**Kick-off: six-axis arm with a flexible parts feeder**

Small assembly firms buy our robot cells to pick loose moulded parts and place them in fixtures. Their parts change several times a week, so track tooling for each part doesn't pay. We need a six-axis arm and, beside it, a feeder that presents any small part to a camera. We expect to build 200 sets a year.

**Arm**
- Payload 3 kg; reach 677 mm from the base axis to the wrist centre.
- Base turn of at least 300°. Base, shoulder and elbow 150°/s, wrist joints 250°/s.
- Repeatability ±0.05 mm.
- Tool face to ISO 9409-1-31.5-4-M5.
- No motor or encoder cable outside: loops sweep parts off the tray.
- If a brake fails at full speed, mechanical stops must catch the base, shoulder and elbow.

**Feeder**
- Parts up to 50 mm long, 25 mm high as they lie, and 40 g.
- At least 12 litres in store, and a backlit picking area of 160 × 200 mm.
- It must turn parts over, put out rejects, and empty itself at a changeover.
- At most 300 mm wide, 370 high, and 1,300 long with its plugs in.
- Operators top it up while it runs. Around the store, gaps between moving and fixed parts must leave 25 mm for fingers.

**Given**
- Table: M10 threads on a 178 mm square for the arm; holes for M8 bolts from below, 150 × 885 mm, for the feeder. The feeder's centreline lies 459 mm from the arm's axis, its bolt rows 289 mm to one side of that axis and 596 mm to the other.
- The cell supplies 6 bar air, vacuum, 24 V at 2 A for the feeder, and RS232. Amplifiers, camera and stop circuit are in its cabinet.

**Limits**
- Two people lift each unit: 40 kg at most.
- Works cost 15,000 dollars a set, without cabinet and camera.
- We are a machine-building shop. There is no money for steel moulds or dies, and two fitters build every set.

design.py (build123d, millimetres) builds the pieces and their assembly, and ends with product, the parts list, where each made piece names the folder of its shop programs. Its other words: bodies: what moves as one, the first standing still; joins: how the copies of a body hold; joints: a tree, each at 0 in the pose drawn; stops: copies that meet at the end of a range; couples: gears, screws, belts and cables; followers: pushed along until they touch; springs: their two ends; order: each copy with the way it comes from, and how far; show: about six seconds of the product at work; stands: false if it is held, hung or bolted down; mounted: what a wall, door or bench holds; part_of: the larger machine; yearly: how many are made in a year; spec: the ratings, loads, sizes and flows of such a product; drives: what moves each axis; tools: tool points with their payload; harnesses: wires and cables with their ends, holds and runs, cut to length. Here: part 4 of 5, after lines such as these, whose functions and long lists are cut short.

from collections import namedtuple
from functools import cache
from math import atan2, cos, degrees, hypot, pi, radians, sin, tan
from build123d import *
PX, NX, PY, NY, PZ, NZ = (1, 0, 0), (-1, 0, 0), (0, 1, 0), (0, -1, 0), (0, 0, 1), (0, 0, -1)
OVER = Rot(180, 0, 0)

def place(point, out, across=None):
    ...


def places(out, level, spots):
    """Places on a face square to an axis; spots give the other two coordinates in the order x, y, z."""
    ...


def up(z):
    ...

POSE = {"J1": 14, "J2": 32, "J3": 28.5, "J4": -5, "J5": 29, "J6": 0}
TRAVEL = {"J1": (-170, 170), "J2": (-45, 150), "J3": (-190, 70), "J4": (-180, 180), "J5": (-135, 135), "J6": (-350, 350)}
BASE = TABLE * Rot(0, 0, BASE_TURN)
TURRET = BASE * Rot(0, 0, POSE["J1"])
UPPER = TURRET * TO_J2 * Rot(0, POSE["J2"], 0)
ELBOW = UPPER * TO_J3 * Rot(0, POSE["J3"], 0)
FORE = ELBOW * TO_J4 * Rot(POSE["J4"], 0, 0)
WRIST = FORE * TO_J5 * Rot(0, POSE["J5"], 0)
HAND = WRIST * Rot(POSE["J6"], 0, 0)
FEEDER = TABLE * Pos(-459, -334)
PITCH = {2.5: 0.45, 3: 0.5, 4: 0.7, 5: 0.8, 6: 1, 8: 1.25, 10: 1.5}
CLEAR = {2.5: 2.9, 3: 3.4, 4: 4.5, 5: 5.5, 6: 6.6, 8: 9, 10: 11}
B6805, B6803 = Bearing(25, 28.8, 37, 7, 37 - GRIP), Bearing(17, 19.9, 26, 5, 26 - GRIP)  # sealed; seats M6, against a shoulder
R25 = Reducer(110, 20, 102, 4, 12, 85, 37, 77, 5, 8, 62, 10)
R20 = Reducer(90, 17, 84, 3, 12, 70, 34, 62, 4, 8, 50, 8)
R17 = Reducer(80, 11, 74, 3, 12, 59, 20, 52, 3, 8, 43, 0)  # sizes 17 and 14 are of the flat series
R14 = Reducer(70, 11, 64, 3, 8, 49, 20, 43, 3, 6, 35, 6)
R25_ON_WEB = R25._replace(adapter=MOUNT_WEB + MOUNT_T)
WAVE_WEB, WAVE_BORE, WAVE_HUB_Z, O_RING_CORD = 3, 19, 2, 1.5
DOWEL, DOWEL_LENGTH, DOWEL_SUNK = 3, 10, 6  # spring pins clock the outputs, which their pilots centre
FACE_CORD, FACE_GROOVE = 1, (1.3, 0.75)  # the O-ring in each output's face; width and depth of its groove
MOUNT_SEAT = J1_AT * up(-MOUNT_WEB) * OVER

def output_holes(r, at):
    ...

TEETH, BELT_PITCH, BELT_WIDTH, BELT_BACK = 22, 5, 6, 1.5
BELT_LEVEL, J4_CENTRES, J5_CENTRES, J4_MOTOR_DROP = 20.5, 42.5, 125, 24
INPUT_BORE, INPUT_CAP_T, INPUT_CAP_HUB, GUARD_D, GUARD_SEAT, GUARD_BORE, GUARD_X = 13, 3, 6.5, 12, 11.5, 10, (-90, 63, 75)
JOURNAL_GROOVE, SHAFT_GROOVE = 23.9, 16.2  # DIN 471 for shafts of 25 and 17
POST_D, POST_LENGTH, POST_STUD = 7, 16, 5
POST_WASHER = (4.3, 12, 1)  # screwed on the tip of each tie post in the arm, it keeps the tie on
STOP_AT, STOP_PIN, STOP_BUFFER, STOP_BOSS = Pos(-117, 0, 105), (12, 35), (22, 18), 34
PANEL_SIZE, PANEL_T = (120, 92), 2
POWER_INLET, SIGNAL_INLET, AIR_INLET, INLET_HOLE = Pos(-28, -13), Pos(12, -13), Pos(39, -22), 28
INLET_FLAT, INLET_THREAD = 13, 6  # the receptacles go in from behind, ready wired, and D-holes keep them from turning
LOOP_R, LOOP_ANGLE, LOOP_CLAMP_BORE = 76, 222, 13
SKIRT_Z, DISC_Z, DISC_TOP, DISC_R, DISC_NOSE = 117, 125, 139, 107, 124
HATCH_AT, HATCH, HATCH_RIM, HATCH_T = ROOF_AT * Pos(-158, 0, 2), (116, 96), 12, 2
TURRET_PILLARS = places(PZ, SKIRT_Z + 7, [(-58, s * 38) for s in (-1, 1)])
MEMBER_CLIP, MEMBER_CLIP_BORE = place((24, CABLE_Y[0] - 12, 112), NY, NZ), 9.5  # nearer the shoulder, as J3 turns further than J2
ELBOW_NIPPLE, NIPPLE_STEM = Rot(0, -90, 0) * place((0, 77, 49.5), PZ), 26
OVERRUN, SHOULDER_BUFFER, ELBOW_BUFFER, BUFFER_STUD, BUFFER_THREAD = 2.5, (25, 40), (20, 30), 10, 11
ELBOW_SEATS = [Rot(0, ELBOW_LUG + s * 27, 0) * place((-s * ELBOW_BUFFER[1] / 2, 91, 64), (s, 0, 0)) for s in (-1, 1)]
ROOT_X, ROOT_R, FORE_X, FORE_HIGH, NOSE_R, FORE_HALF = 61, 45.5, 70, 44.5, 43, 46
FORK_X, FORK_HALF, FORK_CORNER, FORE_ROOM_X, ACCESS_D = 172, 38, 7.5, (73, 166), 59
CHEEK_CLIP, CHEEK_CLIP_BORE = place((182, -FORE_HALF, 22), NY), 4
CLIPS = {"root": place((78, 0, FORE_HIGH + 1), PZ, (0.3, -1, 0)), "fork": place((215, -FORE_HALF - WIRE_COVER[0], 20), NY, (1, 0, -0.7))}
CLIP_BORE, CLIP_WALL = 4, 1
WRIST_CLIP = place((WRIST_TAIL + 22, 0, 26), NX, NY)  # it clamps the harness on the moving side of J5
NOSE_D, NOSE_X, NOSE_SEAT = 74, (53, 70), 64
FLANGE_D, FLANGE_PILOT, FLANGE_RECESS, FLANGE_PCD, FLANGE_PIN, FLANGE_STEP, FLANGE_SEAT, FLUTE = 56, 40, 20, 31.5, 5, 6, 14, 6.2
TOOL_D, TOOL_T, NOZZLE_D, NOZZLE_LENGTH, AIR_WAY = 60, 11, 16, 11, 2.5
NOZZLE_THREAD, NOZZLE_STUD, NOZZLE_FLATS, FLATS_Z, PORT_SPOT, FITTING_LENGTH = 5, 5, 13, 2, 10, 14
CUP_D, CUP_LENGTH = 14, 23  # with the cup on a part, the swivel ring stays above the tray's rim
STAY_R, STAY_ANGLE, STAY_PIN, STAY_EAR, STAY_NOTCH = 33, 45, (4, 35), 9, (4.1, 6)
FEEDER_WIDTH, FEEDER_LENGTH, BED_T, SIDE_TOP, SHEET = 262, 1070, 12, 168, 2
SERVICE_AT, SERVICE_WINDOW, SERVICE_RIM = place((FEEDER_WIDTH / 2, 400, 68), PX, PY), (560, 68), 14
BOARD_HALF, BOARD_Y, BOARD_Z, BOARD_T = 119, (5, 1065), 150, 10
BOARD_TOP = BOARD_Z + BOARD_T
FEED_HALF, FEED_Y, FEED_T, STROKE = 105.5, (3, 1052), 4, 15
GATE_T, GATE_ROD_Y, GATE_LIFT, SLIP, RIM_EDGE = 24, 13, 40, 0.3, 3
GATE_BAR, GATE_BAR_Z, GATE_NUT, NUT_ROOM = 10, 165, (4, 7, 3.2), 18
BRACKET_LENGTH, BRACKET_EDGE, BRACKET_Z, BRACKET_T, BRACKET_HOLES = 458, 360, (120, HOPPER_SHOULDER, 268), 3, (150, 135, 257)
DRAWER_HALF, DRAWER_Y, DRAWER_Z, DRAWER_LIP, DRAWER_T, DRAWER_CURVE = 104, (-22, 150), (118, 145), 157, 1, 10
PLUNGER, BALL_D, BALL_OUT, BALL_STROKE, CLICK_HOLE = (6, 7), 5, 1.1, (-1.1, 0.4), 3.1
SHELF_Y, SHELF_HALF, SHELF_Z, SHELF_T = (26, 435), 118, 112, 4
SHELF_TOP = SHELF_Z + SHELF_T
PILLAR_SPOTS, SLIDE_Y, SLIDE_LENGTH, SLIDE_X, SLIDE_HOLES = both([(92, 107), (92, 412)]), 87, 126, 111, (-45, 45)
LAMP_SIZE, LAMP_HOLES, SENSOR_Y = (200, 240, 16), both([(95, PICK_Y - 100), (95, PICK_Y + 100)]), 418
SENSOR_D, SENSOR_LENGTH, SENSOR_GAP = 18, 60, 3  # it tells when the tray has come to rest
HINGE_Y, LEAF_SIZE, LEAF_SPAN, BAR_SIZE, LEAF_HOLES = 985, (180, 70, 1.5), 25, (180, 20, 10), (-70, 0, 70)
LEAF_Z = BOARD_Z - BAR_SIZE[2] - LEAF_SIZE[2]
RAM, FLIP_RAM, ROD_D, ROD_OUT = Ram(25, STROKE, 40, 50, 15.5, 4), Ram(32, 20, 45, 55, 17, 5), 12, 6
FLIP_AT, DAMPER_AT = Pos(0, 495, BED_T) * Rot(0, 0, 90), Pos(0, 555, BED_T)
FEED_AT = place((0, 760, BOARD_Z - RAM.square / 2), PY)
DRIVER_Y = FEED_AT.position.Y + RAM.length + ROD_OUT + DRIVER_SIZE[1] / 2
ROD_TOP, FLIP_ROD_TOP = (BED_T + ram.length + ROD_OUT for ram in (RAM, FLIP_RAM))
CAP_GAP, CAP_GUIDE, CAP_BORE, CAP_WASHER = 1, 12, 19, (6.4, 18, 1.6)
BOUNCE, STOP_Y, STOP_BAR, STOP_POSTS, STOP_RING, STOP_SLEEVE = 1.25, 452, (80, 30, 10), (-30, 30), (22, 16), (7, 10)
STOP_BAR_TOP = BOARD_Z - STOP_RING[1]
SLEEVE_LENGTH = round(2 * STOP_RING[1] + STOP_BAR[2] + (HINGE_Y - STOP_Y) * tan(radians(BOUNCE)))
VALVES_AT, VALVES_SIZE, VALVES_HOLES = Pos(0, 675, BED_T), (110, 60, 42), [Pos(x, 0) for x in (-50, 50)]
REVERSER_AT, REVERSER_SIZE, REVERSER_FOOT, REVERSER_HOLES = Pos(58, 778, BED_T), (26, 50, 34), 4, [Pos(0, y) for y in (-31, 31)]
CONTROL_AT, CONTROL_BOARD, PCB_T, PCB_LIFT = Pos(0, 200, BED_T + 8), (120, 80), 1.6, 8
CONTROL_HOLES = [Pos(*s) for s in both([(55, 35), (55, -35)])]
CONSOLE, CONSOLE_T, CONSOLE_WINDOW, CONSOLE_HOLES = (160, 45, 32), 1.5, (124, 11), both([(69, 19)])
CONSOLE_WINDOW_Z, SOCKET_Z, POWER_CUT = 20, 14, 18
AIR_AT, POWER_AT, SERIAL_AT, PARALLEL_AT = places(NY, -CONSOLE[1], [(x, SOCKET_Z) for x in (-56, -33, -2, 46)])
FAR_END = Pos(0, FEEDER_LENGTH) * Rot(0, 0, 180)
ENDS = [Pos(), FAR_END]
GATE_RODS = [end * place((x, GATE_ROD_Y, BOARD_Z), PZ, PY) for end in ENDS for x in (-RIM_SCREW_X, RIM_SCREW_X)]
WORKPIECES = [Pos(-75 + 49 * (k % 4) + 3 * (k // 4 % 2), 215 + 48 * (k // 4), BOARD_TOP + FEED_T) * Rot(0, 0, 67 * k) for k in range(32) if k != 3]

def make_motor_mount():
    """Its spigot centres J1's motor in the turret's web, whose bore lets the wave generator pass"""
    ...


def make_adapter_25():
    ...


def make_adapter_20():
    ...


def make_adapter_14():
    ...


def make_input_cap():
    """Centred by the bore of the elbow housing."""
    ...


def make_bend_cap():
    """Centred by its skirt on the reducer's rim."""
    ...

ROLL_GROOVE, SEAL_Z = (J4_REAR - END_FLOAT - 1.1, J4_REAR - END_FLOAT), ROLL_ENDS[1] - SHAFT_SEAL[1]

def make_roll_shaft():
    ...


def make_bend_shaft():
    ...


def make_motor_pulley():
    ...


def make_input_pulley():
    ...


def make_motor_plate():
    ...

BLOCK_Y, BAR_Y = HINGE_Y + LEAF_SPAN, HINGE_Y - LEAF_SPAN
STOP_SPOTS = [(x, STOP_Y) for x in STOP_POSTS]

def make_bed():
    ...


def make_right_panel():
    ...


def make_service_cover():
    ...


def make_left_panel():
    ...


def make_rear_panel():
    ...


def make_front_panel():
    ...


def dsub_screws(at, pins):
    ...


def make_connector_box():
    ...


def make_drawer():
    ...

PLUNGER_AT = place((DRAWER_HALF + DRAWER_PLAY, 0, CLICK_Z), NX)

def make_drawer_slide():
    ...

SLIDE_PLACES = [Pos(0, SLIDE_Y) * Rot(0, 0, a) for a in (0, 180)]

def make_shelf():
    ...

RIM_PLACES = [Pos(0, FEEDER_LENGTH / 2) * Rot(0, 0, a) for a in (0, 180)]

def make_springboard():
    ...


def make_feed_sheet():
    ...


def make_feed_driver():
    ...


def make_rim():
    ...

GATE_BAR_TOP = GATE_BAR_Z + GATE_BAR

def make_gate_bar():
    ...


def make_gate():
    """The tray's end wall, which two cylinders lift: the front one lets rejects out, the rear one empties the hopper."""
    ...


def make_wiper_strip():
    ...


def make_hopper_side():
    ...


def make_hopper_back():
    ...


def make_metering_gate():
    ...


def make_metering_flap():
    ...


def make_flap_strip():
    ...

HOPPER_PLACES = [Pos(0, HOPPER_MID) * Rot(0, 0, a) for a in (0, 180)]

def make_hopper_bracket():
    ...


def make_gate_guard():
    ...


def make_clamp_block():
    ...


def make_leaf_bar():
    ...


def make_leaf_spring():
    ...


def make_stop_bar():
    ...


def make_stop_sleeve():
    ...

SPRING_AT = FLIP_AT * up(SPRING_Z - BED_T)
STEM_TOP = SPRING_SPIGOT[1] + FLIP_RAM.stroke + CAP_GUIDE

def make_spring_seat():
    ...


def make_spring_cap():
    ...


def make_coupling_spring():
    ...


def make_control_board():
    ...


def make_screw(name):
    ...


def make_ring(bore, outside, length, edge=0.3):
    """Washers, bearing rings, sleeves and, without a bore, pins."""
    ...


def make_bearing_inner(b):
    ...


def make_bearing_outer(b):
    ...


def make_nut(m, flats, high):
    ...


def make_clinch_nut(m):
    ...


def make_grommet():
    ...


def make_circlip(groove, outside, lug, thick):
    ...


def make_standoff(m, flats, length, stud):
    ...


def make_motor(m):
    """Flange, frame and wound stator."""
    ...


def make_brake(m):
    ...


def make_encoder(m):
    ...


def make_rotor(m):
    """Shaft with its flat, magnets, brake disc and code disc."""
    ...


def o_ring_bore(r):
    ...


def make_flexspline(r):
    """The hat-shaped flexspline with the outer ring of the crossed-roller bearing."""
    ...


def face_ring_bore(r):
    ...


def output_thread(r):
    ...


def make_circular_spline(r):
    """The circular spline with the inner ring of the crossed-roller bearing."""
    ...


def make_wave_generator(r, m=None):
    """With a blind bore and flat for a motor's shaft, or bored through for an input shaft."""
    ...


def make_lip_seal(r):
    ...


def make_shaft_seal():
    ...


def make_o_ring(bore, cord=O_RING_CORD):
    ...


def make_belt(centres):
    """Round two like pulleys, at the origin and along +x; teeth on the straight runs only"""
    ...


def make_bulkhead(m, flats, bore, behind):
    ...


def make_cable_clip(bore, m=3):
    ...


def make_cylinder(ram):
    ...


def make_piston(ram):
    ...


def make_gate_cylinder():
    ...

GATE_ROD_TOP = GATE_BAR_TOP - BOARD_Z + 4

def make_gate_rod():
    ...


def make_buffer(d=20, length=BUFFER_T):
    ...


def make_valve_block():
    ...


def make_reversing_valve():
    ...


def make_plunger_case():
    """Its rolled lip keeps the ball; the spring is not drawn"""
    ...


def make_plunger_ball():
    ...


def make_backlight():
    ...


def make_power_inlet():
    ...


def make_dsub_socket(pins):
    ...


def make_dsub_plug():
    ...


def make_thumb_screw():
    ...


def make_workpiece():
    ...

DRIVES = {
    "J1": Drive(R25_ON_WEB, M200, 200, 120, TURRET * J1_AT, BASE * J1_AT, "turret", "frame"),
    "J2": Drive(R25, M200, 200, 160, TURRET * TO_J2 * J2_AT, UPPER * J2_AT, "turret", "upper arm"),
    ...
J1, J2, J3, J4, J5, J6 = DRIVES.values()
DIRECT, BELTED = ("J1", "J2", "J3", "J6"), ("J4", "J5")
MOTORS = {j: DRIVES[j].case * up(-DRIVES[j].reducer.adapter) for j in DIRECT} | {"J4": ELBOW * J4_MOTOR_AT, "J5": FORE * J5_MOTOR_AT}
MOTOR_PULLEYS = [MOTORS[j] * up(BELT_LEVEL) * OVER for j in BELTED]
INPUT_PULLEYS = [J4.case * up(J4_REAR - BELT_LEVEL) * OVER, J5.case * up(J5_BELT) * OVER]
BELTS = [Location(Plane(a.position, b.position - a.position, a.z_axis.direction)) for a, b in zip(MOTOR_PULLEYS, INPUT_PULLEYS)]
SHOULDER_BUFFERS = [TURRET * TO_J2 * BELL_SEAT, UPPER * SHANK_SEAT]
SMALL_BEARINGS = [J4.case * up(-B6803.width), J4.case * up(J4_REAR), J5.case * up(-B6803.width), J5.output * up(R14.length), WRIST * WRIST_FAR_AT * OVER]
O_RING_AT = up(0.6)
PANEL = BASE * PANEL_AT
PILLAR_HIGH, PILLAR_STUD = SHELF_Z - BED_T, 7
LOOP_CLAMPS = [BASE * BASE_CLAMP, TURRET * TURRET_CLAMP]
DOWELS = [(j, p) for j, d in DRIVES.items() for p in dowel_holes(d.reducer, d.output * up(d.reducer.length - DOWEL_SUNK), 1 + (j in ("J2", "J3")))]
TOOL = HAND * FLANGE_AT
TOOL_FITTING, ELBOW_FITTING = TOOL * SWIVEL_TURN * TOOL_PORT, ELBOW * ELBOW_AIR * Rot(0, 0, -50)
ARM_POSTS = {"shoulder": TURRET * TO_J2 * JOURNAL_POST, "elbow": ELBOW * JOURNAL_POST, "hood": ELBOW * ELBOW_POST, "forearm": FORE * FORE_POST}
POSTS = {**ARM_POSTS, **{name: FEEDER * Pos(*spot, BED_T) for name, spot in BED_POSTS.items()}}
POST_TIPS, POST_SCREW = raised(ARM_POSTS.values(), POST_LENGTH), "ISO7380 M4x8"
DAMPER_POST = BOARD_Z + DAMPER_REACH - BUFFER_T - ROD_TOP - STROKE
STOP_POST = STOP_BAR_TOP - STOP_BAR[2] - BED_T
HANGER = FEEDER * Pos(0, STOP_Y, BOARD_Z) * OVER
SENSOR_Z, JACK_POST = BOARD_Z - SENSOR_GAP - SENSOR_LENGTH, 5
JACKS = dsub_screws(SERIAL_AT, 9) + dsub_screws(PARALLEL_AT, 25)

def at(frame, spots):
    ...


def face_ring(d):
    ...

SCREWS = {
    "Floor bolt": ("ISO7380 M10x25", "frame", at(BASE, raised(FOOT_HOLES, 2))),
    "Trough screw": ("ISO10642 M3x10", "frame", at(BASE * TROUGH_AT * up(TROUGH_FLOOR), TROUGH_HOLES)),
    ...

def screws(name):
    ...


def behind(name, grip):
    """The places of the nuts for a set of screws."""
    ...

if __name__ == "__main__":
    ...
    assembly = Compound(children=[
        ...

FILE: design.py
        MOTORS["J5"] * make_motor(J5.motor),  # J5 motor-1
        MOTORS["J5"] * make_rotor(J5.motor),  # J5 rotor-1
        MOTORS["J5"] * make_brake(J5.motor),  # J5 brake-1
        MOTORS["J5"] * make_encoder(J5.motor),  # J5 encoder-1
        J5.case * make_flexspline(J5.reducer),  # J5 flexspline-1
        J5.output * make_circular_spline(J5.reducer),  # J5 circular spline-1
        J5.case * make_wave_generator(J5.reducer),  # J5 wave generator-1
        J5.case * make_lip_seal(J5.reducer),  # J5 lip seal-1
        J5.case * O_RING_AT * make_o_ring(o_ring_bore(J5.reducer)),  # J5 O-ring-1
        face_ring(J5),  # J5 output O-ring-1
        MOTORS["J6"] * make_motor(J6.motor),  # J6 motor-1
        MOTORS["J6"] * make_rotor(J6.motor),  # J6 rotor-1
        MOTORS["J6"] * make_brake(J6.motor),  # J6 brake-1
        MOTORS["J6"] * make_encoder(J6.motor),  # J6 encoder-1
        J6.case * make_flexspline(J6.reducer),  # J6 flexspline-1
        J6.output * make_circular_spline(J6.reducer),  # J6 circular spline-1
        J6.case * make_wave_generator(J6.reducer, J6.motor),  # J6 wave generator-1
        J6.case * make_lip_seal(J6.reducer),  # J6 lip seal-1
        J6.case * O_RING_AT * make_o_ring(o_ring_bore(J6.reducer)),  # J6 O-ring-1
        face_ring(J6),  # J6 output O-ring-1
        TURRET * MOUNT_SEAT * make_motor_mount(),  # Motor mount-1
        J2.case * make_adapter_25(),  # Adapter 25-1
        J3.case * make_adapter_20(),  # Adapter 20-1
        J6.case * make_adapter_14(),  # Adapter 14-1
        J4.case * make_input_cap(),  # Input cap-1
        J5.case * make_bend_cap(),  # Bend cap-1
        J4.case * make_roll_shaft(),  # Roll shaft-1
        J5.case * make_bend_shaft(),  # Bend shaft-1
        J4.case * up(ROLL_GROOVE[0]) * make_circlip(SHAFT_GROOVE, 20.8, 3.8, 1),  # Shaft circlip-1
        J4.case * up(SEAL_Z) * make_shaft_seal(),  # Shaft seal-1
        *[p * make_bearing_inner(B6803) for p in SMALL_BEARINGS],  # Wrist bearing inner
        *[p * make_bearing_outer(B6803) for p in SMALL_BEARINGS],  # Wrist bearing outer
        *[MOTORS[j] * make_motor_plate() for j in BELTED],  # Motor plate
        *[p * make_motor_pulley() for p in MOTOR_PULLEYS],  # Motor pulley
        *[p * make_input_pulley() for p in INPUT_PULLEYS],  # Input pulley
        BELTS[0] * make_belt(J4_CENTRES),  # J4 belt-1
        BELTS[1] * make_belt(J5_CENTRES),  # J5 belt-1
        *[p * make_standoff(4, POST_D, POST_LENGTH, POST_STUD) for p in POSTS.values()],  # Tie post
        *[p * make_ring(*POST_WASHER, 0) for p in POST_TIPS],  # Post washer
        *[p * up(POST_WASHER[2]) * make_screw(POST_SCREW) for p in POST_TIPS],  # Post screw
        *[FORE * p * make_cable_clip(CLIP_BORE) for p in CLIPS.values()],  # Cable clip
        FORE * CHEEK_CLIP * make_cable_clip(CHEEK_CLIP_BORE),  # Cheek clip-1
        WRIST * WRIST_CLIP * make_cable_clip(CHEEK_CLIP_BORE),  # Cheek clip-2
        UPPER * MEMBER_CLIP * make_cable_clip(MEMBER_CLIP_BORE, 4),  # Harness clip-1
        *[p * make_cable_clip(LOOP_CLAMP_BORE, 4) for p in LOOP_CLAMPS],  # Loop clamp
        FEEDER * make_bed(),  # Bed-1
        FEEDER * make_left_panel(),  # Left panel-1
        FEEDER * make_right_panel(),  # Right panel-1
        FEEDER * make_front_panel(),  # Front panel-1
        FEEDER * FAR_END * make_rear_panel(),  # Rear panel-1
        FEEDER * make_connector_box(),  # Connector box-1
        FEEDER * SERVICE_AT * make_service_cover(),  # Service cover-1
        *[p * make_clinch_nut(4) for p in behind("Panel screw", 2 * SHEET)],  # End nut
        *[p * make_clinch_nut(4) for p in behind("Service screw", 2 * SHEET)],  # Service nut
        *[p * make_clinch_nut(4) for p in behind("Bracket screw", BRACKET_T + SHEET)],  # Bracket nut
        *[p * make_clinch_nut(4) for p in behind("Bonding screw", SHEET)],  # Bonding nut
        *[p * make_clinch_nut(3) for p in behind("Box screw", SHEET + CONSOLE_T)],  # Box nut
        FEEDER * place((0, SHEET, CONSOLE_WINDOW_Z), NY) * make_grommet(),  # Grommet-1
        FEEDER * AIR_AT * make_bulkhead(14, 17, 6, 14),  # Feeder air inlet-1
        FEEDER * AIR_AT * up(-CONSOLE_T - 4) * make_nut(14, 17, 4),  # Feeder air nut-1
        FEEDER * POWER_AT * make_power_inlet(),  # Power inlet-1
        FEEDER * SERIAL_AT * make_dsub_socket(9),  # Serial socket-1
        FEEDER * PARALLEL_AT * make_dsub_socket(25),  # Signal socket-1
        *[FEEDER * p * up(1) * make_standoff(3, 4.8, JACK_POST, 5) for p in JACKS],  # Jack post
        *[FEEDER * p * up(-CONSOLE_T) * OVER * Rot(0, 0, 90) * make_nut(3, 5.5, 2.4) for p in JACKS],  # Jack nut
        FEEDER * PARALLEL_AT * up(1 + JACK_POST) * make_dsub_plug(),  # Signal plug-1
        *[FEEDER * p * up(21 + JACK_POST) * make_thumb_screw() for p in dsub_screws(PARALLEL_AT, 25)],  # Thumb screw
        *[p * make_standoff(5, 8, PILLAR_HIGH, PILLAR_STUD) for p in at(FEEDER, places(PZ, BED_T, PILLAR_SPOTS)) + at(TURRET, TURRET_PILLARS)],  # Pillar
        FEEDER * make_shelf(),  # Shelf-1
        FEEDER * up(SHELF_TOP) * make_backlight(),  # Backlight-1
        FEEDER * Pos(0, SENSOR_Y, SENSOR_Z) * make_ring(0, SENSOR_D, SENSOR_LENGTH),  # Deflection sensor-1
        *[FEEDER * Pos(0, SENSOR_Y, z) * make_nut(SENSOR_D, 24, 4) for z in (SHELF_TOP, SHELF_Z - 4)],  # Sensor nut
        *[FEEDER * p * make_drawer_slide() for p in SLIDE_PLACES],  # Drawer slide
        *[FEEDER * p * PLUNGER_AT * make_plunger_case() for p in SLIDE_PLACES],  # Plunger case
        *[FEEDER * p * PLUNGER_AT * up(BALL_OUT - BALL_D / 2) * make_plunger_ball() for p in SLIDE_PLACES],  # Plunger ball
        FEEDER * make_drawer(),  # Drawer-1
        *[FEEDER * CONTROL_AT * p * up(-PCB_LIFT) * make_standoff(3, 5.5, PCB_LIFT, 6) for p in CONTROL_HOLES],  # Board standoff
        FEEDER * CONTROL_AT * make_control_board(),  # Control board-1
        FEEDER * VALVES_AT * make_valve_block(),  # Valve block-1
        FEEDER * REVERSER_AT * make_reversing_valve(),  # Reversing valve-1
        FEEDER * FLIP_AT * make_cylinder(FLIP_RAM),  # Flip cylinder-1
        FEEDER * FLIP_AT * make_piston(FLIP_RAM),  # Flip piston-1
        *[FEEDER * p * make_cylinder(RAM) for p in (DAMPER_AT, FEED_AT)],  # Cylinder
        *[FEEDER * p * make_piston(RAM) for p in (DAMPER_AT, FEED_AT)],  # Piston
        FEEDER * SPRING_AT * make_spring_seat(),  # Spring seat-1
        FEEDER * SPRING_AT * make_coupling_spring(),  # Coupling spring-1
        FEEDER * SPRING_AT * make_spring_cap(),  # Spring cap-1
        FEEDER * SPRING_AT * up(STEM_TOP) * make_ring(*CAP_WASHER, 0),  # Cap washer-1
        FEEDER * DAMPER_AT * up(ROD_TOP - BED_T) * make_standoff(6, 10, DAMPER_POST, 10),  # Damper post-1
        FEEDER * DAMPER_AT * up(ROD_TOP - BED_T + DAMPER_POST) * make_buffer(),  # Buffer-1
        FEEDER * Pos(0, BLOCK_Y, BED_T) * make_clamp_block(),  # Clamp block-1
        FEEDER * Pos(0, HINGE_Y, LEAF_Z) * make_leaf_spring(),  # Leaf spring-1
        FEEDER * Pos(0, BAR_Y, BOARD_Z) * make_leaf_bar(),  # Leaf bar-1
        FEEDER * Pos(0, STOP_Y, STOP_BAR_TOP) * make_stop_bar(),  # Stop bar-1
        *[FEEDER * p * make_standoff(6, 10, STOP_POST, 10) for p in places(PZ, BED_T, STOP_SPOTS)],  # Stop post
        HANGER * make_stop_sleeve(),  # Stop sleeve-1
        *[HANGER * up(z) * make_ring(STOP_SLEEVE[1] - 0.5, *STOP_RING) for z in (0, SLEEVE_LENGTH - STOP_RING[1])],  # Stop ring
        HANGER * up(SLEEVE_LENGTH) * make_ring(CLEAR[6], STOP_RING[0], 2, 0),  # Stop washer-1
        FEEDER * make_springboard(),  # Springboard-1
        FEEDER * make_feed_sheet(),  # Feed sheet-1
        FEEDER * Pos(0, DRIVER_Y, BOARD_TOP) * make_feed_driver(),  # Feed driver-1
        *[FEEDER * p * make_rim() for p in RIM_PLACES],  # Rim
        *[FEEDER * p * make_gate() for p in ENDS],  # Gate
        *[FEEDER * p * make_wiper_strip() for p in ENDS],  # Wiper strip
        *[FEEDER * p * make_gate_cylinder() for p in GATE_RODS],  # Gate cylinder
        *[FEEDER * p * make_gate_rod() for p in GATE_RODS],  # Gate rod
        *[FEEDER * p * make_gate_bar() for p in ENDS],  # Gate bar
        *[FEEDER * p * up(z - BOARD_Z) * make_nut(*GATE_NUT) for z in (GATE_BAR_Z - GATE_NUT[2], GATE_BAR_TOP) for p in GATE_RODS],  # Gate nut
        *[FEEDER * p * make_hopper_side() for p in HOPPER_PLACES],  # Hopper side
        FEEDER * make_metering_gate(),  # Metering gate-1
        FEEDER * make_metering_flap(),  # Metering flap-1
        FEEDER * make_flap_strip(),  # Flap strip-1
        FEEDER * make_hopper_back(),  # Hopper back-1
        *[FEEDER * p * make_hopper_bracket() for p in HOPPER_PLACES],  # Hopper bracket
        FEEDER * make_gate_guard(),  # Gate guard-1
        *[FEEDER * p * make_workpiece() for p in WORKPIECES],  # Workpiece
        *screws("Floor bolt"),  # Floor bolt
        *screws("Plate screw"),  # Plate screw
        *screws("Battery screw"),  # Battery screw
        *screws("Earth screw"),  # Earth screw
        *screws("Turret earth screw"),  # Turret earth screw
        *screws("Member earth screw"),  # Member earth screw
        *screws("Elbow earth screw"),  # Elbow earth screw
        *screws("Forearm earth screw"),  # Forearm earth screw
        *screws("Wrist earth screw"),  # Wrist earth screw
        *screws("Base clamp screw"),  # Base clamp screw
        *screws("Turret clamp screw"),  # Turret clamp screw
        *screws("Hatch screw"),  # Hatch screw
        *screws("J1 ring screw"),  # J1 ring screw
        *screws("J2 ring screw"),  # J2 ring screw
        *screws("J3 ring screw"),  # J3 ring screw
        *screws("J4 ring screw"),  # J4 ring screw
        *screws("J5 ring screw"),  # J5 ring screw
        *screws("J6 ring screw"),  # J6 ring screw
        *screws("J1 output screw"),  # J1 output screw
        *screws("J2 output screw"),  # J2 output screw
        *screws("J3 output screw"),  # J3 output screw
        *screws("J4 output screw"),  # J4 output screw
        *screws("J5 output screw"),  # J5 output screw
        *screws("J6 output screw"),  # J6 output screw
        *screws("J1 motor screw"),  # J1 motor screw
        *screws("J2 motor screw"),  # J2 motor screw
        *screws("J3 motor screw"),  # J3 motor screw
        *screws("J4 motor screw"),  # J4 motor screw
        *screws("J5 motor screw"),  # J5 motor screw
        *screws("J6 motor screw"),  # J6 motor screw
        *screws("J1 shaft screw"),  # J1 shaft screw
        *screws("J2 shaft screw"),  # J2 shaft screw
        *screws("J3 shaft screw"),  # J3 shaft screw
        *screws("J6 shaft screw"),  # J6 shaft screw
        *screws("J4 plate screw"),  # J4 plate screw
        *screws("J5 plate screw"),  # J5 plate screw
        *screws("J4 motor set screw"),  # J4 motor set screw
        *screws("J5 motor set screw"),  # J5 motor set screw
        *screws("J4 input set screw"),  # J4 input set screw
        *screws("J5 input set screw"),  # J5 input set screw
        *screws("J2 journal screw"),  # J2 journal screw
        *screws("J3 journal screw"),  # J3 journal screw
        *screws("J5 journal screw"),  # J5 journal screw
        *screws("Grease plug"),  # Grease plug
        *screws("Hub screw"),  # Hub screw
        *screws("Member cover screw"),  # Member cover screw
        *screws("Elbow cover screw"),  # Elbow cover screw
        *screws("Belt cover screw"),  # Belt cover screw
        *screws("Wire cover screw"),  # Wire cover screw
        *screws("Harness clip screw"),  # Harness clip screw
        *screws("Clip screw"),  # Clip screw
        *screws("Tail screw"),  # Tail screw
        *screws("Tool screw"),  # Tool screw
        *screws("Stop screw"),  # Stop screw
        *screws("Stop bar screw"),  # Stop bar screw
        *screws("Service screw"),  # Service screw
        *screws("Bonding screw"),  # Bonding screw
        *screws("Panel foot screw"),  # Panel foot screw
        *screws("Panel screw"),  # Panel screw
        *screws("Box screw"),  # Box screw
        *screws("Cylinder screw"),  # Cylinder screw
        *screws("Flip cylinder screw"),  # Flip cylinder screw
        *screws("Reverser screw"),  # Reverser screw
        *screws("Valve screw"),  # Valve screw
        *screws("Board screw"),  # Board screw
        *screws("Shelf screw"),  # Shelf screw
        *screws("Lamp screw"),  # Lamp screw
        *screws("Slide screw"),  # Slide screw
        *screws("Block screw"),  # Block screw
        *screws("Leaf screw"),  # Leaf screw
        *screws("Bar screw"),  # Bar screw
        *screws("Rim screw"),  # Rim screw
        *screws("Feed cylinder screw"),  # Feed cylinder screw
        *screws("Driver screw"),  # Driver screw
        *screws("Sheet screw"),  # Sheet screw
        *screws("Seat screw"),  # Seat screw
        *screws("Reject wiper screw"),  # Reject wiper screw
        *screws("Purge wiper screw"),  # Purge wiper screw
        *screws("Bracket screw"),  # Bracket screw
        *screws("Wall screw"),  # Wall screw
        *screws("Back screw"),  # Back screw
        *screws("Metering screw"),  # Metering screw
        *screws("Flap screw"),  # Flap screw
        *screws("Gate guard screw"),  # Gate guard screw
        *screws("Trough screw"),  # Trough screw
        *screws("Mount screw"),  # Mount screw
        *screws("Retainer screw"),  # Retainer screw
        *screws("Wrist clip screw"),  # Wrist clip screw
        *screws("Band screw"),  # Band screw
    ])


# ================================================================ product
CREAM, PALE, WHITE = "#dfdcc8 paint", "#dfe7e5 paint", "#f7f5ee plastic"
CASTING, BAR, PLATE, STEEL, ACETAL = "aluminium A356", "aluminium 6061-T6", "aluminium 5052-H32", "steel DC01", "acetal (POM)"
MADE = [
    (CASTING, CREAM, ["Pedestal", "Turret", "Drive member", "Cable member", "Member cover", "Elbow housing", "Elbow cover", "Forearm", "Belt cover", "Wire cover", "Wrist body"]),
    (PLATE, CREAM, ["Hatch"]),
    (BAR, CREAM, ["Tail cap", "Nose cap"]),
    (BAR, "aluminium", ["Motor mount", "Adapter 25", "Adapter 20", "Adapter 14", "Arm journal", "Wrist journal", "Input cap", "Bend cap", "Motor pulley", "Input pulley", "Tool disc", "Swivel ring",
                        "Bed", "Springboard", "Feed driver", "Clamp block", "Leaf bar", "Spring seat", "Stop bar", "Gate bar"]),
    ("steel C45", "steel", ["Roll shaft", "Bend shaft"]),
    ("stainless steel 303", "stainless steel", ["Tool flange", "Nozzle"]),
    ("stainless steel 304", "stainless steel", ["Guard tube", "Drawer", "Stop sleeve"]),
    (STEEL, "zinc steel", ["Connector plate", "Bearing retainer", "Motor plate", "Shelf"]),
    (STEEL, PALE, ["Left panel", "Right panel", "Front panel", "Rear panel", "Connector box", "Service cover"]),
    (PLATE, "aluminium", ["Hopper bracket", "Gate guard"]),
    (ACETAL, WHITE, ["Rim", "Gate", "Wiper strip", "Hopper side", "Hopper back", "Drawer slide", "Spring cap"]),
    ("PA6", WHITE, ["Feed sheet"]),
    ("PP", WHITE, ["Trough floor", "Trough sleeve", "Trough wall"]),
    ("PC", "clear", ["Metering gate", "Flap strip"]),
    ("silicone", "clear", ["Metering flap"]),
    ("spring steel", "steel", ["Leaf spring", "Coupling spring"]),
    ("FR4", "green plastic", ["Battery board", "Control board"]),
]


def copies(name, *numbers):
    """Copies by their numbers; all of them for a set of screws."""
    return [f"{name}-{k}" for k in numbers or range(1, len(SCREWS[name][2]) + 1)]


def first(name, count):
    return copies(name, *range(1, count + 1))


def posts(*names):
    return [f"Tie post-{list(POSTS).index(name) + 1}" for name in names]


def headed_post(name):
    return [f"{piece}-{list(ARM_POSTS).index(name) + 1}" for piece in ("Tie post", "Post washer", "Post screw")]


def dowels(axis):
    return [f"Dowel-{k}" for k, (j, _) in enumerate(DOWELS, 1) if j == axis]


def point(frame, *xyz):
    return [round(v, 4) for v in (frame * Pos(*xyz)).position]


def way(frame, direction=PZ):
    return [round(v, 7) for v in (frame * Pos(*direction)).position - frame.position]


def thread(male, d, start, end, pitch=None, frame=Pos()):
    return {"male": male, "d": d, "pitch": pitch or PITCH[d], "from": point(frame, 0, 0, start), "to": point(frame, 0, 0, end)}


def bought(name, material, finish, grams, *threads):
    return {"bought": name, "material": material, "finish": finish, "grams": grams} | ({"threads": list(threads)} if threads else {})


def standoff(m, length, stud, grams):
    return bought(f"hexagon standoff M{m} x {length} male-female", "steel", "zinc steel", grams, thread(True, m, 0, -stud), thread(False, m, length, length - min(2 * m, length - 2)))


MOTOR_GRAMS = {200: (650, 250, 420, 80), 100: (310, 100, 240, 50), 50: (230, 70, 220, 50), 30: (120, 35, 70, 20)}
REDUCER_GRAMS, REDUCER_SIZE = {R25: (600, 520, 180, 10), R20: (380, 320, 100, 8), R17: (210, 160, 50, 6), R14: (170, 125, 35, 5)}, {R25: 25, R20: 20, R17: 17, R14: 14}
REDUCER_GRAMS[R25_ON_WEB], REDUCER_SIZE[R25_ON_WEB] = REDUCER_GRAMS[R25], REDUCER_SIZE[R25]

def drive_pieces(j, d):
    r, m = d.reducer, d.motor
    motor = f"AC servo motor {d.watts} W 200 V 3000 rpm (5000 at most) with shaft seal, 24 V brake and absolute encoder"
    gear = f"strain wave reducer size {REDUCER_SIZE[r]}, {d.ratio}:1, with crossed-roller bearing"
    mg, rg = MOTOR_GRAMS[d.watts], REDUCER_GRAMS[r]
    shaft_end = [thread(False, m.end_screw, m.shaft_length, m.shaft_length - 2.5 * m.end_screw)] if m.end_screw else []
    return {
        f"{j} motor": bought(motor, "steel", "black paint", mg[0]),
        f"{j} rotor": bought(motor, "steel", "steel", mg[1], *shaft_end),
        f"{j} brake": bought(motor, "steel", "dark grey paint", mg[2]),
        f"{j} encoder": bought(motor, "PBT-GF30", "#a02020 plastic", mg[3]),
        f"{j} flexspline": bought(gear, "steel", "steel", rg[0]),
        f"{j} circular spline": bought(gear, "steel", "steel", rg[1], *[thread(False, r.screw, 0, -output_thread(r), frame=h) for h in output_holes(r, up(r.length))]),
        f"{j} wave generator": bought(gear, "steel", "steel", rg[2]),
        f"{j} lip seal": bought(gear, "rubber NBR", "black rubber", rg[3]),
        f"{j} O-ring": {"bought": f"ORING {o_ring_bore(r)}x{O_RING_CORD}"},
        f"{j} output O-ring": {"bought": f"ORING {face_ring_bore(r)}x{FACE_CORD}"},
    }


def ram_pieces(ram, names, grams):
    title, top = f"compact air cylinder, bore {ram.bore}, stroke {ram.stroke}, 6 bar", ram.length + ROD_OUT
    return dict(zip(names, (bought(title, "aluminium", "aluminium", grams[0]), bought(title, "steel", "steel", grams[1], thread(False, 6, top, top - 12)))))


PIN, DETENT = f"pin air cylinder, bore 10, stroke {GATE_LIFT}, spring return, 6 bar", "spring ball plunger 6 x 7, press-in, 6 to 12 N"
PIECES = {
    **{name: {"folder": name.lower().replace(" ", "_"), "material": material, "finish": finish} for material, finish, names in MADE for name in names},
    **{name: {"bought": size} for name, (size, _, _) in SCREWS.items()},
    **{name: piece for j, d in DRIVES.items() for name, piece in drive_pieces(j, d).items()},
    "Floor washer": {"bought": "ISO7089 M10"},
    "Battery standoff": {"bought": "STANDOFF M3x8"},
    **{name: {"bought": f"CLINCH M{m}"} for name, m in (("End nut", 4), ("Bracket nut", 4), ("Bonding nut", 4), ("Service nut", 4), ("Box nut", 3))},
    "Jack nut": {"bought": "ISO4032 M3"},
    "Dowel": bought(f"spring pin ISO 8752 {DOWEL} x {DOWEL_LENGTH}", "spring steel", "blackened steel", 0.3),
    "Tool pin": {"bought": f"ISO2338 {FLANGE_PIN}x12"},
    "Stay pin": {"bought": f"ISO2338 {STAY_PIN[0]}x{STAY_PIN[1]}"},
    "Swivel O-ring": {"bought": "ORING 46x1"},
    "Gate nut": {"bought": "ISO4032 M4"},
    "Sensor nut": bought("sensor nut M18 x 1", "brass", "nickel", 8, thread(False, SENSOR_D, 0, 4, 1)),
    "Stop post": standoff(6, STOP_POST, 10, 75),
    "Stop ring": bought("polyurethane buffer ring 22 x 9.5 x 16, 90 Shore A", "TPU", "#b5352a plastic", 6),
    "Stop washer": bought("washer DIN 440 6.6 x 22 x 2", "steel", "zinc steel", 5),
    "Cap washer": bought("washer ISO 7093 6.4 x 18 x 1.6", "steel", "zinc steel", 3),
    "Grommet": bought("rubber edge grommet for 3.5 mm sheet", "rubber NBR", "black rubber", 2),
    "Plunger case": bought(DETENT, "stainless steel", "stainless steel", 0.5),
    "Plunger ball": bought(DETENT, "stainless steel", "stainless steel", 0.5),
    **{f"Arm bearing {ring}": {"bought": "BEARING 6805"} for ring in ("inner", "outer")},
    **{f"Wrist bearing {ring}": {"bought": "BEARING 6803"} for ring in ("inner", "outer")},
    "Journal circlip": bought("circlip DIN 471 25 x 1.2", "spring steel", "blackened steel", 2) | {"flexible": True},
    "Shaft circlip": bought("circlip DIN 471 17 x 1", "spring steel", "blackened steel", 1) | {"flexible": True},
    "Round inlet": bought("circular jam-nut receptacle, rear mounting with D-flat, 37 pins, 600 V 7.5 A", "aluminium", "#4d5240 paint", 45, thread(True, INLET_HOLE, -PANEL_T, INLET_THREAD, 1)),
    "Inlet nut": bought("jam nut M28 x 1", "aluminium", "aluminium", 3, thread(False, INLET_HOLE, 0, 4, 1)),
    "Arm air inlet": bought("push-in bulkhead union 4 mm", "brass", "nickel", 14, thread(True, 10, 0, -14, 1)),
    "Arm air nut": bought("bulkhead nut M10 x 1", "brass", "nickel", 1.5, thread(False, 10, 0, 3, 1)),
    "Feeder air inlet": bought("push-in bulkhead union 8 mm", "brass", "nickel", 28, thread(True, 14, 0, -14, 1)),
    "Feeder air nut": bought("bulkhead nut M14 x 1", "brass", "nickel", 3, thread(False, 14, 0, 4, 1)),
    "Journal liner": bought("plastic sleeve bush 20 x 21 x 24", "PTFE", "white plastic", 1.8),
    "Wrist liner": bought("plastic sleeve bush 11 x 13 x 14.5", "PTFE", "white plastic", 1.2),
    "Guard bush": bought(f"insulating end bush for tube {GUARD_D}", "PA6", "white plastic", 0.4),
    "Shaft seal": bought("radial sealing ring G 12 x 16 x 3", "rubber NBR", "black rubber", 0.7),
    "Stop pin": bought(f"hardened dowel pin ISO 8734 {STOP_PIN[0]} x {STOP_PIN[1]}", "bearing steel 100Cr6", "steel", 31),
    "Stop buffer": bought("polyurethane buffer sleeve 22 x 11.5 x 18, 90 Shore A", "TPU", "black plastic", 6),
    **{name: bought(f"polyurethane buffer {d} x {length} with M6 stud, 90 Shore A", "TPU", "black plastic", grams, thread(True, 6, 0, -BUFFER_STUD))
       for name, (d, length), grams in (("Shoulder buffer", SHOULDER_BUFFER, 32), ("Elbow buffer", ELBOW_BUFFER, 17))},
    "Grease nipple": bought("grease nipple DIN 71412 A M6", "steel", "zinc steel", 3, thread(True, 6, 0, -4.3)),
    "Angled nipple": bought("grease nipple DIN 71412 C M6, 90 degrees, long", "steel", "zinc steel", 9, thread(True, 6, 0, -4.3)),
    "Eye bolt": bought("eye bolt M5", "steel", "#6b5a50 paint", 9, thread(True, 5, 0, -8)),
    "User air port": bought("push-in elbow fitting M8, 6 mm, self-sealing", "PBT-GF30", "black plastic", 8, thread(True, 8, 0, -8)),  # a spare, with no hose behind it
    "Hose fitting": bought("through-wall elbow fitting M5, 4 mm", "brass", "nickel", 4, thread(True, 5, 0, -5)),  # the barb inside the inner hose is left off
    "Swivel fitting": bought("push-in fitting M5, 4 mm", "brass", "nickel", 3, thread(True, 5, 0, -5)),
    "Blanking plug": bought(f"rubber blanking plug {ACCESS_D}", "rubber NBR", "black rubber", 8),
    "J4 belt": bought(f"toothed belt HTD {TEETH * BELT_PITCH + 2 * J4_CENTRES:.0f}-5M-6", "rubber CR", "black rubber", 4),
    "J5 belt": bought(f"toothed belt HTD {TEETH * BELT_PITCH + 2 * J5_CENTRES:.0f}-5M-6", "rubber CR", "black rubber", 8),
    "Suction cup": bought(f"bellows suction cup {CUP_D} mm, push-on", "rubber NBR", "black rubber", 1),
    "Tie post": standoff(4, POST_LENGTH, POST_STUD, 5),
    "Post washer": bought("washer ISO 7093 4.3 x 12 x 1", "steel", "zinc steel", 0.8),
    "Post screw": {"bought": POST_SCREW},
    "Cable clip": bought(f"nylon P-clip {CLIP_BORE} mm", "PA6", "#e6e3d2 plastic", 0.4),
    "Cheek clip": bought(f"steel P-clip {CHEEK_CLIP_BORE} mm, vinyl-dipped", "steel", "black plastic", 1.5),
    "Harness clip": bought(f"nylon P-clip {MEMBER_CLIP_BORE} mm", "PA6", "#e6e3d2 plastic", 0.6),
    "Loop clamp": bought(f"steel P-clip {LOOP_CLAMP_BORE} mm, vinyl-dipped", "steel", "black plastic", 4),
    "Pillar": standoff(5, PILLAR_HIGH, PILLAR_STUD, 43),
    "Board standoff": standoff(3, PCB_LIFT, 6, 2),
    "Damper post": standoff(6, DAMPER_POST, 10, 47),
    "Jack post": standoff(3, JACK_POST, 5, 1),
    "Power inlet": bought("snap-in power inlet, 2 poles, 24 V 5 A", "PA6", "black plastic", 6),
    "Serial socket": bought("D-sub socket 9 pins", "steel", "dark grey plastic", 6),
    "Signal socket": bought("D-sub socket 25 pins", "steel", "dark grey plastic", 12),
    "Signal plug": bought("D-sub plug 25 pins with hood", "ABS", "black plastic", 30),
    "Thumb screw": bought("D-sub thumb screw M3", "steel", "nickel", 5, thread(True, 3, -18, -22.5)),
    "Backlight": bought("LED backlight, red, 180 x 240, 24 V 10 W", "aluminium", WHITE, 750),
    "Deflection sensor": bought("inductive analogue sensor M18, 0 to 8 mm on all metals, 24 V, 0 to 10 V", "brass", "nickel", 55, thread(True, SENSOR_D, 0, SENSOR_LENGTH, 1)),
    "Valve block": bought("valve terminal, three 5/2 and two twin-outlet 3/2 solenoid valves 24 V 1 W, with exhaust throttles, 6 bar", "aluminium", "grey plastic", 420),
    "Reversing valve": bought("4/2 solenoid valve 24 V 1 W, direct acting, for flow both ways, 6 bar", "aluminium", "grey plastic", 95),
    **ram_pieces(RAM, ("Cylinder", "Piston"), (140, 50)),
    **ram_pieces(FLIP_RAM, ("Flip cylinder", "Flip piston"), (190, 70)),
    "Gate cylinder": bought(PIN, "brass", "nickel", 38, thread(True, 8, 0, BOARD_T - 1)),
    "Gate rod": bought(PIN, "stainless steel", "stainless steel", 14, thread(True, 4, BOARD_T, GATE_ROD_TOP)),
    "Buffer": bought("rubber buffer 20 x 7 with M6 stud", "rubber NR", "black rubber", 8, thread(True, 6, 0, -BUFFER_STUD)),
    "Workpiece": bought("moulded part, the feeder's load", "PA6", "black plastic", 8) | {"prop": True},
}
PIECES["Floor bolt"]["hosted"] = True
for name in ("Floor bolt", "J2 output screw", "J3 output screw", "Grease plug", "Hub screw", "Band screw", "Belt cover screw", "Tail screw", "Reject wiper screw", "Purge wiper screw", "Sheet screw", "Flap screw", "Metering screw"):
    PIECES[name]["finish"] = "zinc steel"
PIECES["Nozzle"]["threads"] = [thread(True, NOZZLE_THREAD, 0, -NOZZLE_STUD)]
PIECES["Tool disc"]["threads"] = [thread(False, NOZZLE_THREAD, TOOL_T, TOOL_T - NOZZLE_STUD - 1.5)]


def one(*names):
    return [f"{name}-1" for name in names]


BODIES = {
    "frame": one("Pedestal"),
    "turret": one("Turret", "Hatch", "Arm journal", "Arm bearing inner", "Journal circlip", "Journal liner", "Motor mount", "Adapter 25", "Shoulder buffer") + headed_post("shoulder") + copies("Pillar", 5, 6) + ["Loop clamp-2"],
    "upper arm": one("Drive member", "Cable member", "Member cover") + first("Grease nipple", 2) + first("Arm bearing outer", 2) + first("Bearing retainer", 2) + ["Harness clip-1", "Shoulder buffer-2"],
    "elbow": one("Elbow housing", "Elbow cover", "User air port", "Angled nipple", "Hose fitting", "Adapter 20", "Input cap", "Motor plate", "J4 belt") + first("Eye bolt", 2) + first("Elbow buffer", 2)
             + ["Arm journal-2", "Arm bearing inner-2", "Journal circlip-2", "Journal liner-2"] + first("Wrist bearing outer", 2) + headed_post("elbow") + headed_post("hood"),
    "forearm": one("Forearm", "Belt cover", "Wire cover", "Blanking plug", "Guard tube", "Guard bush", "Wrist journal", "Wrist liner", "Bend cap", "J5 belt", "Cheek clip") + first("Cable clip", 2)
               + ["Motor plate-2", "Wrist bearing outer-3", "Wrist bearing inner-5"] + headed_post("forearm"),
    "wrist": one("Wrist body", "Tail cap", "Nose cap", "Adapter 14", "Swivel ring", "Swivel fitting", "Stay pin") + copies("Wrist bearing outer", 4, 5) + ["Cheek clip-2"],
    "hand": one("Tool flange", "Tool pin", "Tool disc", "Nozzle", "Suction cup") + first("Swivel O-ring", 2),
    **{f"{j} rotor": one(f"{j} rotor", f"{j} wave generator") for j in DIRECT},
    **{f"{j} rotor": [f"{j} rotor-1", f"Motor pulley-{k}"] for k, j in enumerate(BELTED, 1)},
    "J4 input": one("Roll shaft", "J4 wave generator", "Input pulley", "Shaft circlip", "Shaft seal") + first("Wrist bearing inner", 2),
    "J5 input": one("Bend shaft", "J5 wave generator") + ["Input pulley-2"] + copies("Wrist bearing inner", 3, 4),
    "tray": one("Springboard", "Leaf bar", "Stop sleeve", "Stop washer") + first("Stop ring", 2) + ["Cylinder-2"] + first("Rim", 2) + first("Gate cylinder", 4),
    "sheet": one("Feed sheet", "Feed driver") + ["Piston-2"] + first("Workpiece", len(WORKPIECES)),
    "reject gate": one("Gate", "Gate bar", "Wiper strip") + copies("Gate rod", 1, 2) + copies("Gate nut", 1, 2, 5, 6),
    "purge gate": ["Gate-2", "Gate bar-2", "Wiper strip-2"] + copies("Gate rod", 3, 4) + copies("Gate nut", 3, 4, 7, 8),
    "flip rod": one("Flip piston", "Spring seat", "Coupling spring", "Cap washer"),
    "spring cap": one("Spring cap"),
    "damper rod": one("Piston", "Damper post", "Buffer"),
    "drawer": one("Drawer"),
    **{f"ball {k}": [f"Plunger ball-{k}"] for k in (1, 2)},
}
for name, (_, body, _) in SCREWS.items():
    BODIES[body] += copies(name)
for j, d in DRIVES.items():
    BODIES[d.case_body] += one(*[f"{j} {part}" for part in ("motor", "brake", "encoder", "flexspline", "lip seal", "O-ring")])
    BODIES[d.output_body] += one(f"{j} circular spline", f"{j} output O-ring") + dowels(j)

JOINS = [
    *[[c, "Connector plate-1", "press"] for c in first("Battery standoff", 2)],
    *[[c, f"{sheet}-1", "press"] for sheet, nuts in (
        ("Front panel", copies("End nut", 1, 2, 3, 4)), ("Rear panel", copies("End nut", 5, 6, 7, 8)), ("Connector box", first("Box nut", 2)),
        ("Right panel", copies("Bracket nut", 1, 2) + first("Service nut", 6)), ("Left panel", copies("Bracket nut", 3, 4) + one("Bonding nut"))) for c in nuts],
    *[[c, "Stop sleeve-1", "press"] for c in first("Stop ring", 2)],
    *[[f"Plunger case-{k}", f"Drawer slide-{k}", "press"] for k in (1, 2)],
    *[[c, "Trough floor-1", "weld"] for c in one("Trough sleeve", "Trough wall")],  # hot-gas welds
    ["Stop pin-1", "Pedestal-1", "press"], ["Stop buffer-1", "Stop pin-1", "press"], ["Stay pin-1", "Swivel ring-1", "press"],
    *[[c, f"{j} circular spline-1", "press"] for j in DRIVES for c in dowels(j)],
    *[[f"Arm bearing inner-{k}", f"Arm journal-{k}", "press"] for k in (1, 2)],
    *[[c, "Cable member-1", "press"] for c in first("Arm bearing outer", 2)],
    ["Wrist bearing inner-1", "Roll shaft-1", "press"], ["Wrist bearing inner-3", "Bend shaft-1", "press"],
    *[[f"Wrist bearing outer-{k}", c, "press"] for k, c in enumerate(["Input cap-1", "Elbow housing-1", "Bend cap-1", "Wrist body-1", "Wrist body-1"], 1)],
    *[[f"Journal liner-{k}", f"Arm journal-{k}", "press"] for k in (1, 2)],
    ["Wrist liner-1", "Wrist journal-1", "press"], ["Guard bush-1", "Guard tube-1", "press"], ["Shaft seal-1", "Roll shaft-1", "press"],
    ["J4 wave generator-1", "Roll shaft-1", "press"], ["J5 wave generator-1", "Bend shaft-1", "press"],
    ["Guard tube-1", "Forearm-1", "press"], ["Blanking plug-1", "Forearm-1", "press"], ["Tool pin-1", "Tool disc-1", "press"], ["Suction cup-1", "Nozzle-1", "press"],
    ["Power inlet-1", "Connector box-1", "snap"], ["Grommet-1", "Front panel-1", "snap"],
    *[[c, "Feed sheet-1", "rests"] for c in first("Workpiece", len(WORKPIECES))],
]


def joint(name, kind, on, moves, frame, axis=PZ, **more):
    return {"name": name, "type": kind, "on": on, "moves": moves, "at": point(frame), "axis": way(frame, axis), **more}


LINKS = ["frame", "turret", "upper arm", "elbow", "forearm", "wrist", "hand"]
AXES = zip(POSE, LINKS, LINKS[1:], (TURRET * up(SKIRT_Z), UPPER, ELBOW, FORE * Pos(ROOT_X, 0), WRIST, HAND * Pos(NOSE_X[0], 0)), (PZ, PY, PY, PX, PY, PX))
# The feed sheet carries the parts on its throttled stroke and slips under them on the quick one; the reversing valve swaps the two, and it feeds to the purge gate.
JOINTS = [
    *[joint(j, "hinge", on, moves, frame, axis, range=[v - POSE[j] for v in TRAVEL[j]]) for j, on, moves, frame, axis in AXES],
    *[joint(f"{j} rotor", "hinge", d.case_body, f"{j} rotor", MOTORS[j], PZ if j in DIRECT else NZ) for j, d in DRIVES.items()],
    *[joint(f"{j} input", "hinge", DRIVES[j].case_body, f"{j} input", DRIVES[j].case) for j in BELTED],
    joint("bounce", "hinge", "frame", "tray", FEEDER * Pos(0, HINGE_Y, LEAF_Z + LEAF_SIZE[2] / 2), NX, range=[0, BOUNCE], flexes="Leaf spring-1"),
    joint("feed", "slide", "tray", "sheet", FEEDER * FEED_AT, range=[0, STROKE]),
    joint("flip", "slide", "frame", "flip rod", FEEDER * FLIP_AT, range=[0, FLIP_RAM.stroke]),
    joint("give", "slide", "flip rod", "spring cap", FEEDER * SPRING_AT * up(STEM_TOP), range=[-FLIP_RAM.stroke, 0]),
    joint("damp", "slide", "frame", "damper rod", FEEDER * DAMPER_AT, range=[0, STROKE]),
    joint("reject", "slide", "tray", "reject gate", FEEDER * GATE_RODS[0], range=[0, GATE_LIFT]),
    joint("purge", "slide", "tray", "purge gate", FEEDER * GATE_RODS[2], range=[0, GATE_LIFT]),
    joint("drawer", "slide", "frame", "drawer", FEEDER * up(DRAWER_Z[0]), NY, range=[0, 60], comes_out=True, holds_by=one("Plunger ball", "Drawer")),
    *[joint(f"click {k}", "slide", "frame", f"ball {k}", FEEDER * p * PLUNGER_AT, range=list(BALL_STROKE)) for k, p in enumerate(SLIDE_PLACES, 1)],
]
# The circular spline has two teeth more than the flexspline, so the wave generator makes one turn more than the nominal ratio.
SENSE = {"J1": 1, "J2": 1, "J3": -1, "J4": 1, "J5": -1, "J6": 1}
COUPLES = [
    *[{"follows": f"{j} rotor" if j in DIRECT else f"{j} input", "drive": j, "ratio": SENSE[j] * (d.ratio + 1),
       "between": one(f"{j} wave generator", f"{j} circular spline"), "unit": True} for j, d in DRIVES.items()],
    *[{"follows": f"{j} rotor", "drive": f"{j} input", "between": [f"Motor pulley-{k}", f"Input pulley-{k}"], "belt": f"{j} belt-1"} for k, j in enumerate(BELTED, 1)],
]
RATINGS = {"J1": (57, 167, 210), "J2": (67, 176, 170), "J3": (28, 85, 225), "J4": (7.8, 23, 300), "J5": (5.4, 16, 300), "J6": (3.5, 10, 420)}
RAMS = {"flip": (FLIP_RAM, one("Flip cylinder", "Flip piston")), "damp": (RAM, one("Cylinder", "Piston")), "feed": (RAM, ["Cylinder-2", "Piston-2"])}


def thrust(ram, bar):
    return round(bar / 10 * pi * ram.bore ** 2 / 4, -1)


# ---------------------------------------------------------------- order of assembly
def put(names, frame=None, direction=PZ, travel=60):
    step = {"put": [names] if isinstance(names, str) else names}
    return step | {"from": way(frame, direction), "travel": travel} if frame else step


def lead(names, frame, *moves):
    return {"put": names, "path": [way(frame, move) for move in moves]}


def group(name, *steps):
    return {"group": name, "steps": [s for step in steps for s in (step if isinstance(step, list) else [step])]}


def drive_in(name):
    """One step for each direction from which a set of screws comes."""
    size, _, seats = SCREWS[name]
    sides = {}
    for copy, spot in zip(copies(name), seats):
        sides.setdefault(tuple(round(v, 3) for v in way(spot)), ([], spot))[0].append(copy)
    return [put(names, spot, PZ, float(size.split("x")[1]) + 8) for names, spot in sides.values()]


def motor_parts(j):
    return one(f"{j} motor", f"{j} rotor", f"{j} brake", f"{j} encoder")


def reducer_parts(j):
    return one(f"{j} flexspline", f"{j} circular spline", f"{j} wave generator", f"{j} lip seal")


def bearing(name, k):
    return [f"{name} bearing inner-{k}", f"{name} bearing outer-{k}"]


def output_face(j):
    return put([f"{j} output O-ring-1", *dowels(j)], DRIVES[j].case)


def direct_drive(j, adapter):
    case = DRIVES[j].case
    return group(f"{j} drive", put(adapter), put(motor_parts(j), case, NZ), drive_in(f"{j} motor screw"), put(f"{j} O-ring-1", case),
                 put(reducer_parts(j), case), drive_in(f"{j} shaft screw"), output_face(j))


def belt_reducer(j, shaft, cap, k):
    case = DRIVES[j].case
    return group(f"{j} reducer", put(reducer_parts(j)), put(shaft, case, NZ), put(bearing("Wrist", k), case, NZ, 140), put(f"{j} O-ring-1", case, NZ, 140), put(cap, case, NZ, 140),
                 output_face(j))


def belt_stage(j, k):
    """The belt is hung on the motor's pulley, slips over the open end of the input pulley, and is tensioned by sliding the plate."""
    motor = MOTORS[j]
    return [put(f"Input pulley-{k}", motor), *drive_in(f"{j} input set screw"),
            group(f"{j} motor", put(f"Motor plate-{k}"), put(motor_parts(j), motor, NZ), drive_in(f"{j} motor screw"), put(f"Motor pulley-{k}", motor),
                  drive_in(f"{j} motor set screw"), put(f"{j} belt-1", motor)),
            put(f"@{j} motor", motor, PZ, 140), *drive_in(f"{j} plate screw")]


def post_steps(name, *moves):
    """The post gets its washer and screw on the bench; moves: its way out, once its stud is clear."""
    (post, washer, screw), frame = headed_post(name), ARM_POSTS[name]
    return [group(f"{name} post", put(post), put(washer, frame), put(screw, frame)), {"put": [f"@{name} post"], "path": [way(frame, (0, 0, POST_STUD + 7)), *moves]}]


def clinched(panel, right, left):
    """A panel with the nuts that are pressed into it at the feeder's right and left."""
    return group(panel, put(f"{panel}-1"), [put(nuts, FEEDER, inward, 10) for nuts, inward in ((right, NX), (left, PX)) if nuts])


WRIST_STEPS = group(
    "wrist", put("Wrist body-1"), put(bearing("Wrist", 4), WRIST, PY), put(bearing("Wrist", 5), WRIST, NY), put("Cheek clip-2", WRIST, NX), drive_in("Wrist clip screw"),
    drive_in("Band screw"))
ELBOW_STEPS = group(
    "elbow", put("Elbow housing-1"), put("Hose fitting-1", ELBOW_FITTING), post_steps("elbow", way(ELBOW, (-60, 0, 0))),
    belt_reducer("J4", "Roll shaft-1", "Input cap-1", 1), put("@J4 reducer", ELBOW, PX, 170), drive_in("J4 ring screw"), put("Shaft seal-1", ELBOW, PX),
    put(bearing("Wrist", 2), ELBOW, NX), put("Shaft circlip-1", ELBOW, NX), belt_stage("J4", 1), post_steps("hood", way(ELBOW, (-40, 0, 0))),
    direct_drive("J3", "Adapter 20-1"), put("@J3 drive", ELBOW, PY, 140), drive_in("J3 ring screw"),
    group("J3 journal", put("Arm journal-2"), put("Journal liner-2", ELBOW, PY)), put("@J3 journal", ELBOW, NY), drive_in("J3 journal screw"),
    put(first("Eye bolt", 2) + ["User air port-1"], ELBOW), put("Angled nipple-1", ELBOW * ELBOW_NIPPLE),
    [put(f"Elbow buffer-{k}", ELBOW * p, PZ, 20) for k, p in enumerate(ELBOW_SEATS, 1)],
    group("fork", put("Forearm-1"), put("Guard tube-1", FORE, NX), post_steps("forearm", way(FORE, (0, -40, 0)))), put("@fork", FORE, PX, 170), drive_in("J4 output screw"),
    put("Guard bush-1", FORE, NX), put("Blanking plug-1", FORE, PX, 150), WRIST_STEPS, put("@wrist", FORE, PX, 140),
    belt_reducer("J5", "Bend shaft-1", "Bend cap-1", 3), put("@J5 reducer", FORE, PY), drive_in("J5 ring screw"), drive_in("J5 output screw"),
    put("Wrist journal-1", FORE, NY), drive_in("J5 journal screw"), put("Wrist liner-1", FORE, NY), belt_stage("J5", 2),
    direct_drive("J6", "Adapter 14-1"), put("@J6 drive", WRIST, PX, 120), put("Nose cap-1", WRIST, PX), drive_in("J6 ring screw"),
    put("Tool flange-1", TOOL), drive_in("J6 output screw"),
    put("Cheek clip-1", FORE, NY), put("Clip screw-3", FORE, NY), drive_in("Forearm earth screw"), put("Elbow earth screw-2", ELBOW, NX, 16),
    lead(one("Wrist earth screw"), WRIST, (-9, 0, 0), (0, 0, 26), (-9, 0, 0), (0, 0, 100)))
TURRET_STEPS = group(
    "turret", put("Turret-1"), post_steps("shoulder", way(TURRET, (0, 170, 0))),
    group("J1 reducer", put(one("J1 flexspline", "J1 circular spline", "J1 lip seal")), put("J1 O-ring-1", J1.case, NZ), output_face("J1")),
    put("@J1 reducer", TURRET, NZ), drive_in("J1 ring screw"),
    group("J1 motor", put("Motor mount-1"), put(motor_parts("J1"), J1.case, NZ), drive_in("J1 motor screw"), put("J1 wave generator-1", J1.case), drive_in("J1 shaft screw")),
    lead(["@J1 motor"], TURRET, (0, 0, 55), (-12, 0, 0), (0, 0, 200)), drive_in("Mount screw"),
    direct_drive("J2", "Adapter 25-1"), put("@J2 drive", TURRET, PY, 150), drive_in("J2 ring screw"),
    group("J2 journal", put("Arm journal-1"), put("Journal liner-1", TURRET, PY)), put("@J2 journal", TURRET, NY), drive_in("J2 journal screw"),
    put("Shoulder buffer-1", SHOULDER_BUFFERS[0], PZ, 20),
    put(copies("Pillar", 5, 6), TURRET, PZ, 170), put("Loop clamp-2", TURRET, NZ), drive_in("Turret clamp screw"), put("Turret earth screw-2", TURRET, PZ, 16))
PLATE_STEPS = group(
    "connector plate", put("Connector plate-1"), put(first("Battery standoff", 2) + one("Arm air inlet"), PANEL),
    put(first("Round inlet", 2) + ["Arm air nut-1"], PANEL, NZ), put("Inlet nut-1", PANEL), put("Inlet nut-2", PANEL), put("Battery board-1", PANEL, NZ), drive_in("Battery screw"))
TROUGH_STEPS = group("trough", put("Trough floor-1"), put("Trough sleeve-1", BASE), put("Trough wall-1", BASE, PZ, 110))
# The bearings are pressed into the cable member on the bench; two sleeves on their inner rings then push it onto the journals.
MEMBER_STEPS = group(
    "cable member", put("Cable member-1"), put(bearing("Arm", 1), UPPER, NY), put(bearing("Arm", 2), UPPER, NY),
    put(first("Bearing retainer", 2), UPPER, NY), drive_in("Retainer screw"))
ARM_STEPS = group(
    "arm", put("Pedestal-1"), TROUGH_STEPS, put("@trough", BASE, PZ, 120), drive_in("Trough screw"),
    put("Stop pin-1", BASE), put("Stop buffer-1", BASE), TURRET_STEPS, put("@turret", BASE), drive_in("J1 output screw"),
    lead(one("Loop clamp"), BASE, (-4, 0, 0), (0, 0, 12), (-100, 0, 0)), drive_in("Base clamp screw"), drive_in("Earth screw"), PLATE_STEPS, put("@connector plate", PANEL), drive_in("Plate screw"),
    put("Drive member-1", UPPER, PY), drive_in("J2 output screw"), put("Shoulder buffer-2", SHOULDER_BUFFERS[1], PZ, 20), ELBOW_STEPS, put("@elbow", UPPER, NY), drive_in("J3 output screw"),
    put(first("Grease nipple", 2), UPPER, PY), drive_in("Grease plug"), drive_in("Hub screw"),
    MEMBER_STEPS, put("@cable member", UPPER, NY), put(first("Journal circlip", 2), UPPER, NY),
    put("Harness clip-1", UPPER, NY), drive_in("Harness clip screw"), drive_in("Member earth screw"), put("Turret earth screw-1", TURRET, PZ, 16), put("Elbow earth screw-1", ELBOW, NX, 16),
    put("Hatch-1", TURRET * HATCH_AT, PZ, 30), drive_in("Hatch screw"), put("Member cover-1", UPPER, NY), drive_in("Member cover screw"),
    put("Elbow cover-1", ELBOW, NX), drive_in("Elbow cover screw"), put("Belt cover-1", FORE, PY), drive_in("Belt cover screw"),
    put("Wire cover-1", FORE, NY), drive_in("Wire cover screw"),
    put("Cable clip-1", FORE), put("Clip screw-1", FORE), put("Cable clip-2", FORE, NY), put("Clip screw-2", FORE, NY), put("Tail cap-1", WRIST, PZ, 90),
    lead(copies("Tail screw", 1, 3), WRIST, (-9, 0, 0), (0, 0, -13), (20, 0, 0), (50, 0, -70)), lead(copies("Tail screw", 2, 4), WRIST, (-9, 0, 0), (0, 0, 100)),
    group("tool", put("Tool disc-1"), put("Tool pin-1", TOOL, NZ), put(first("Swivel O-ring", 2), TOOL, NZ), put("Swivel ring-1", TOOL, NZ), put("Swivel fitting-1", TOOL_FITTING),
          put("Stay pin-1", TOOL, NZ), put("Nozzle-1", TOOL), put("Suction cup-1", TOOL)), put("@tool", TOOL), drive_in("Tool screw"))
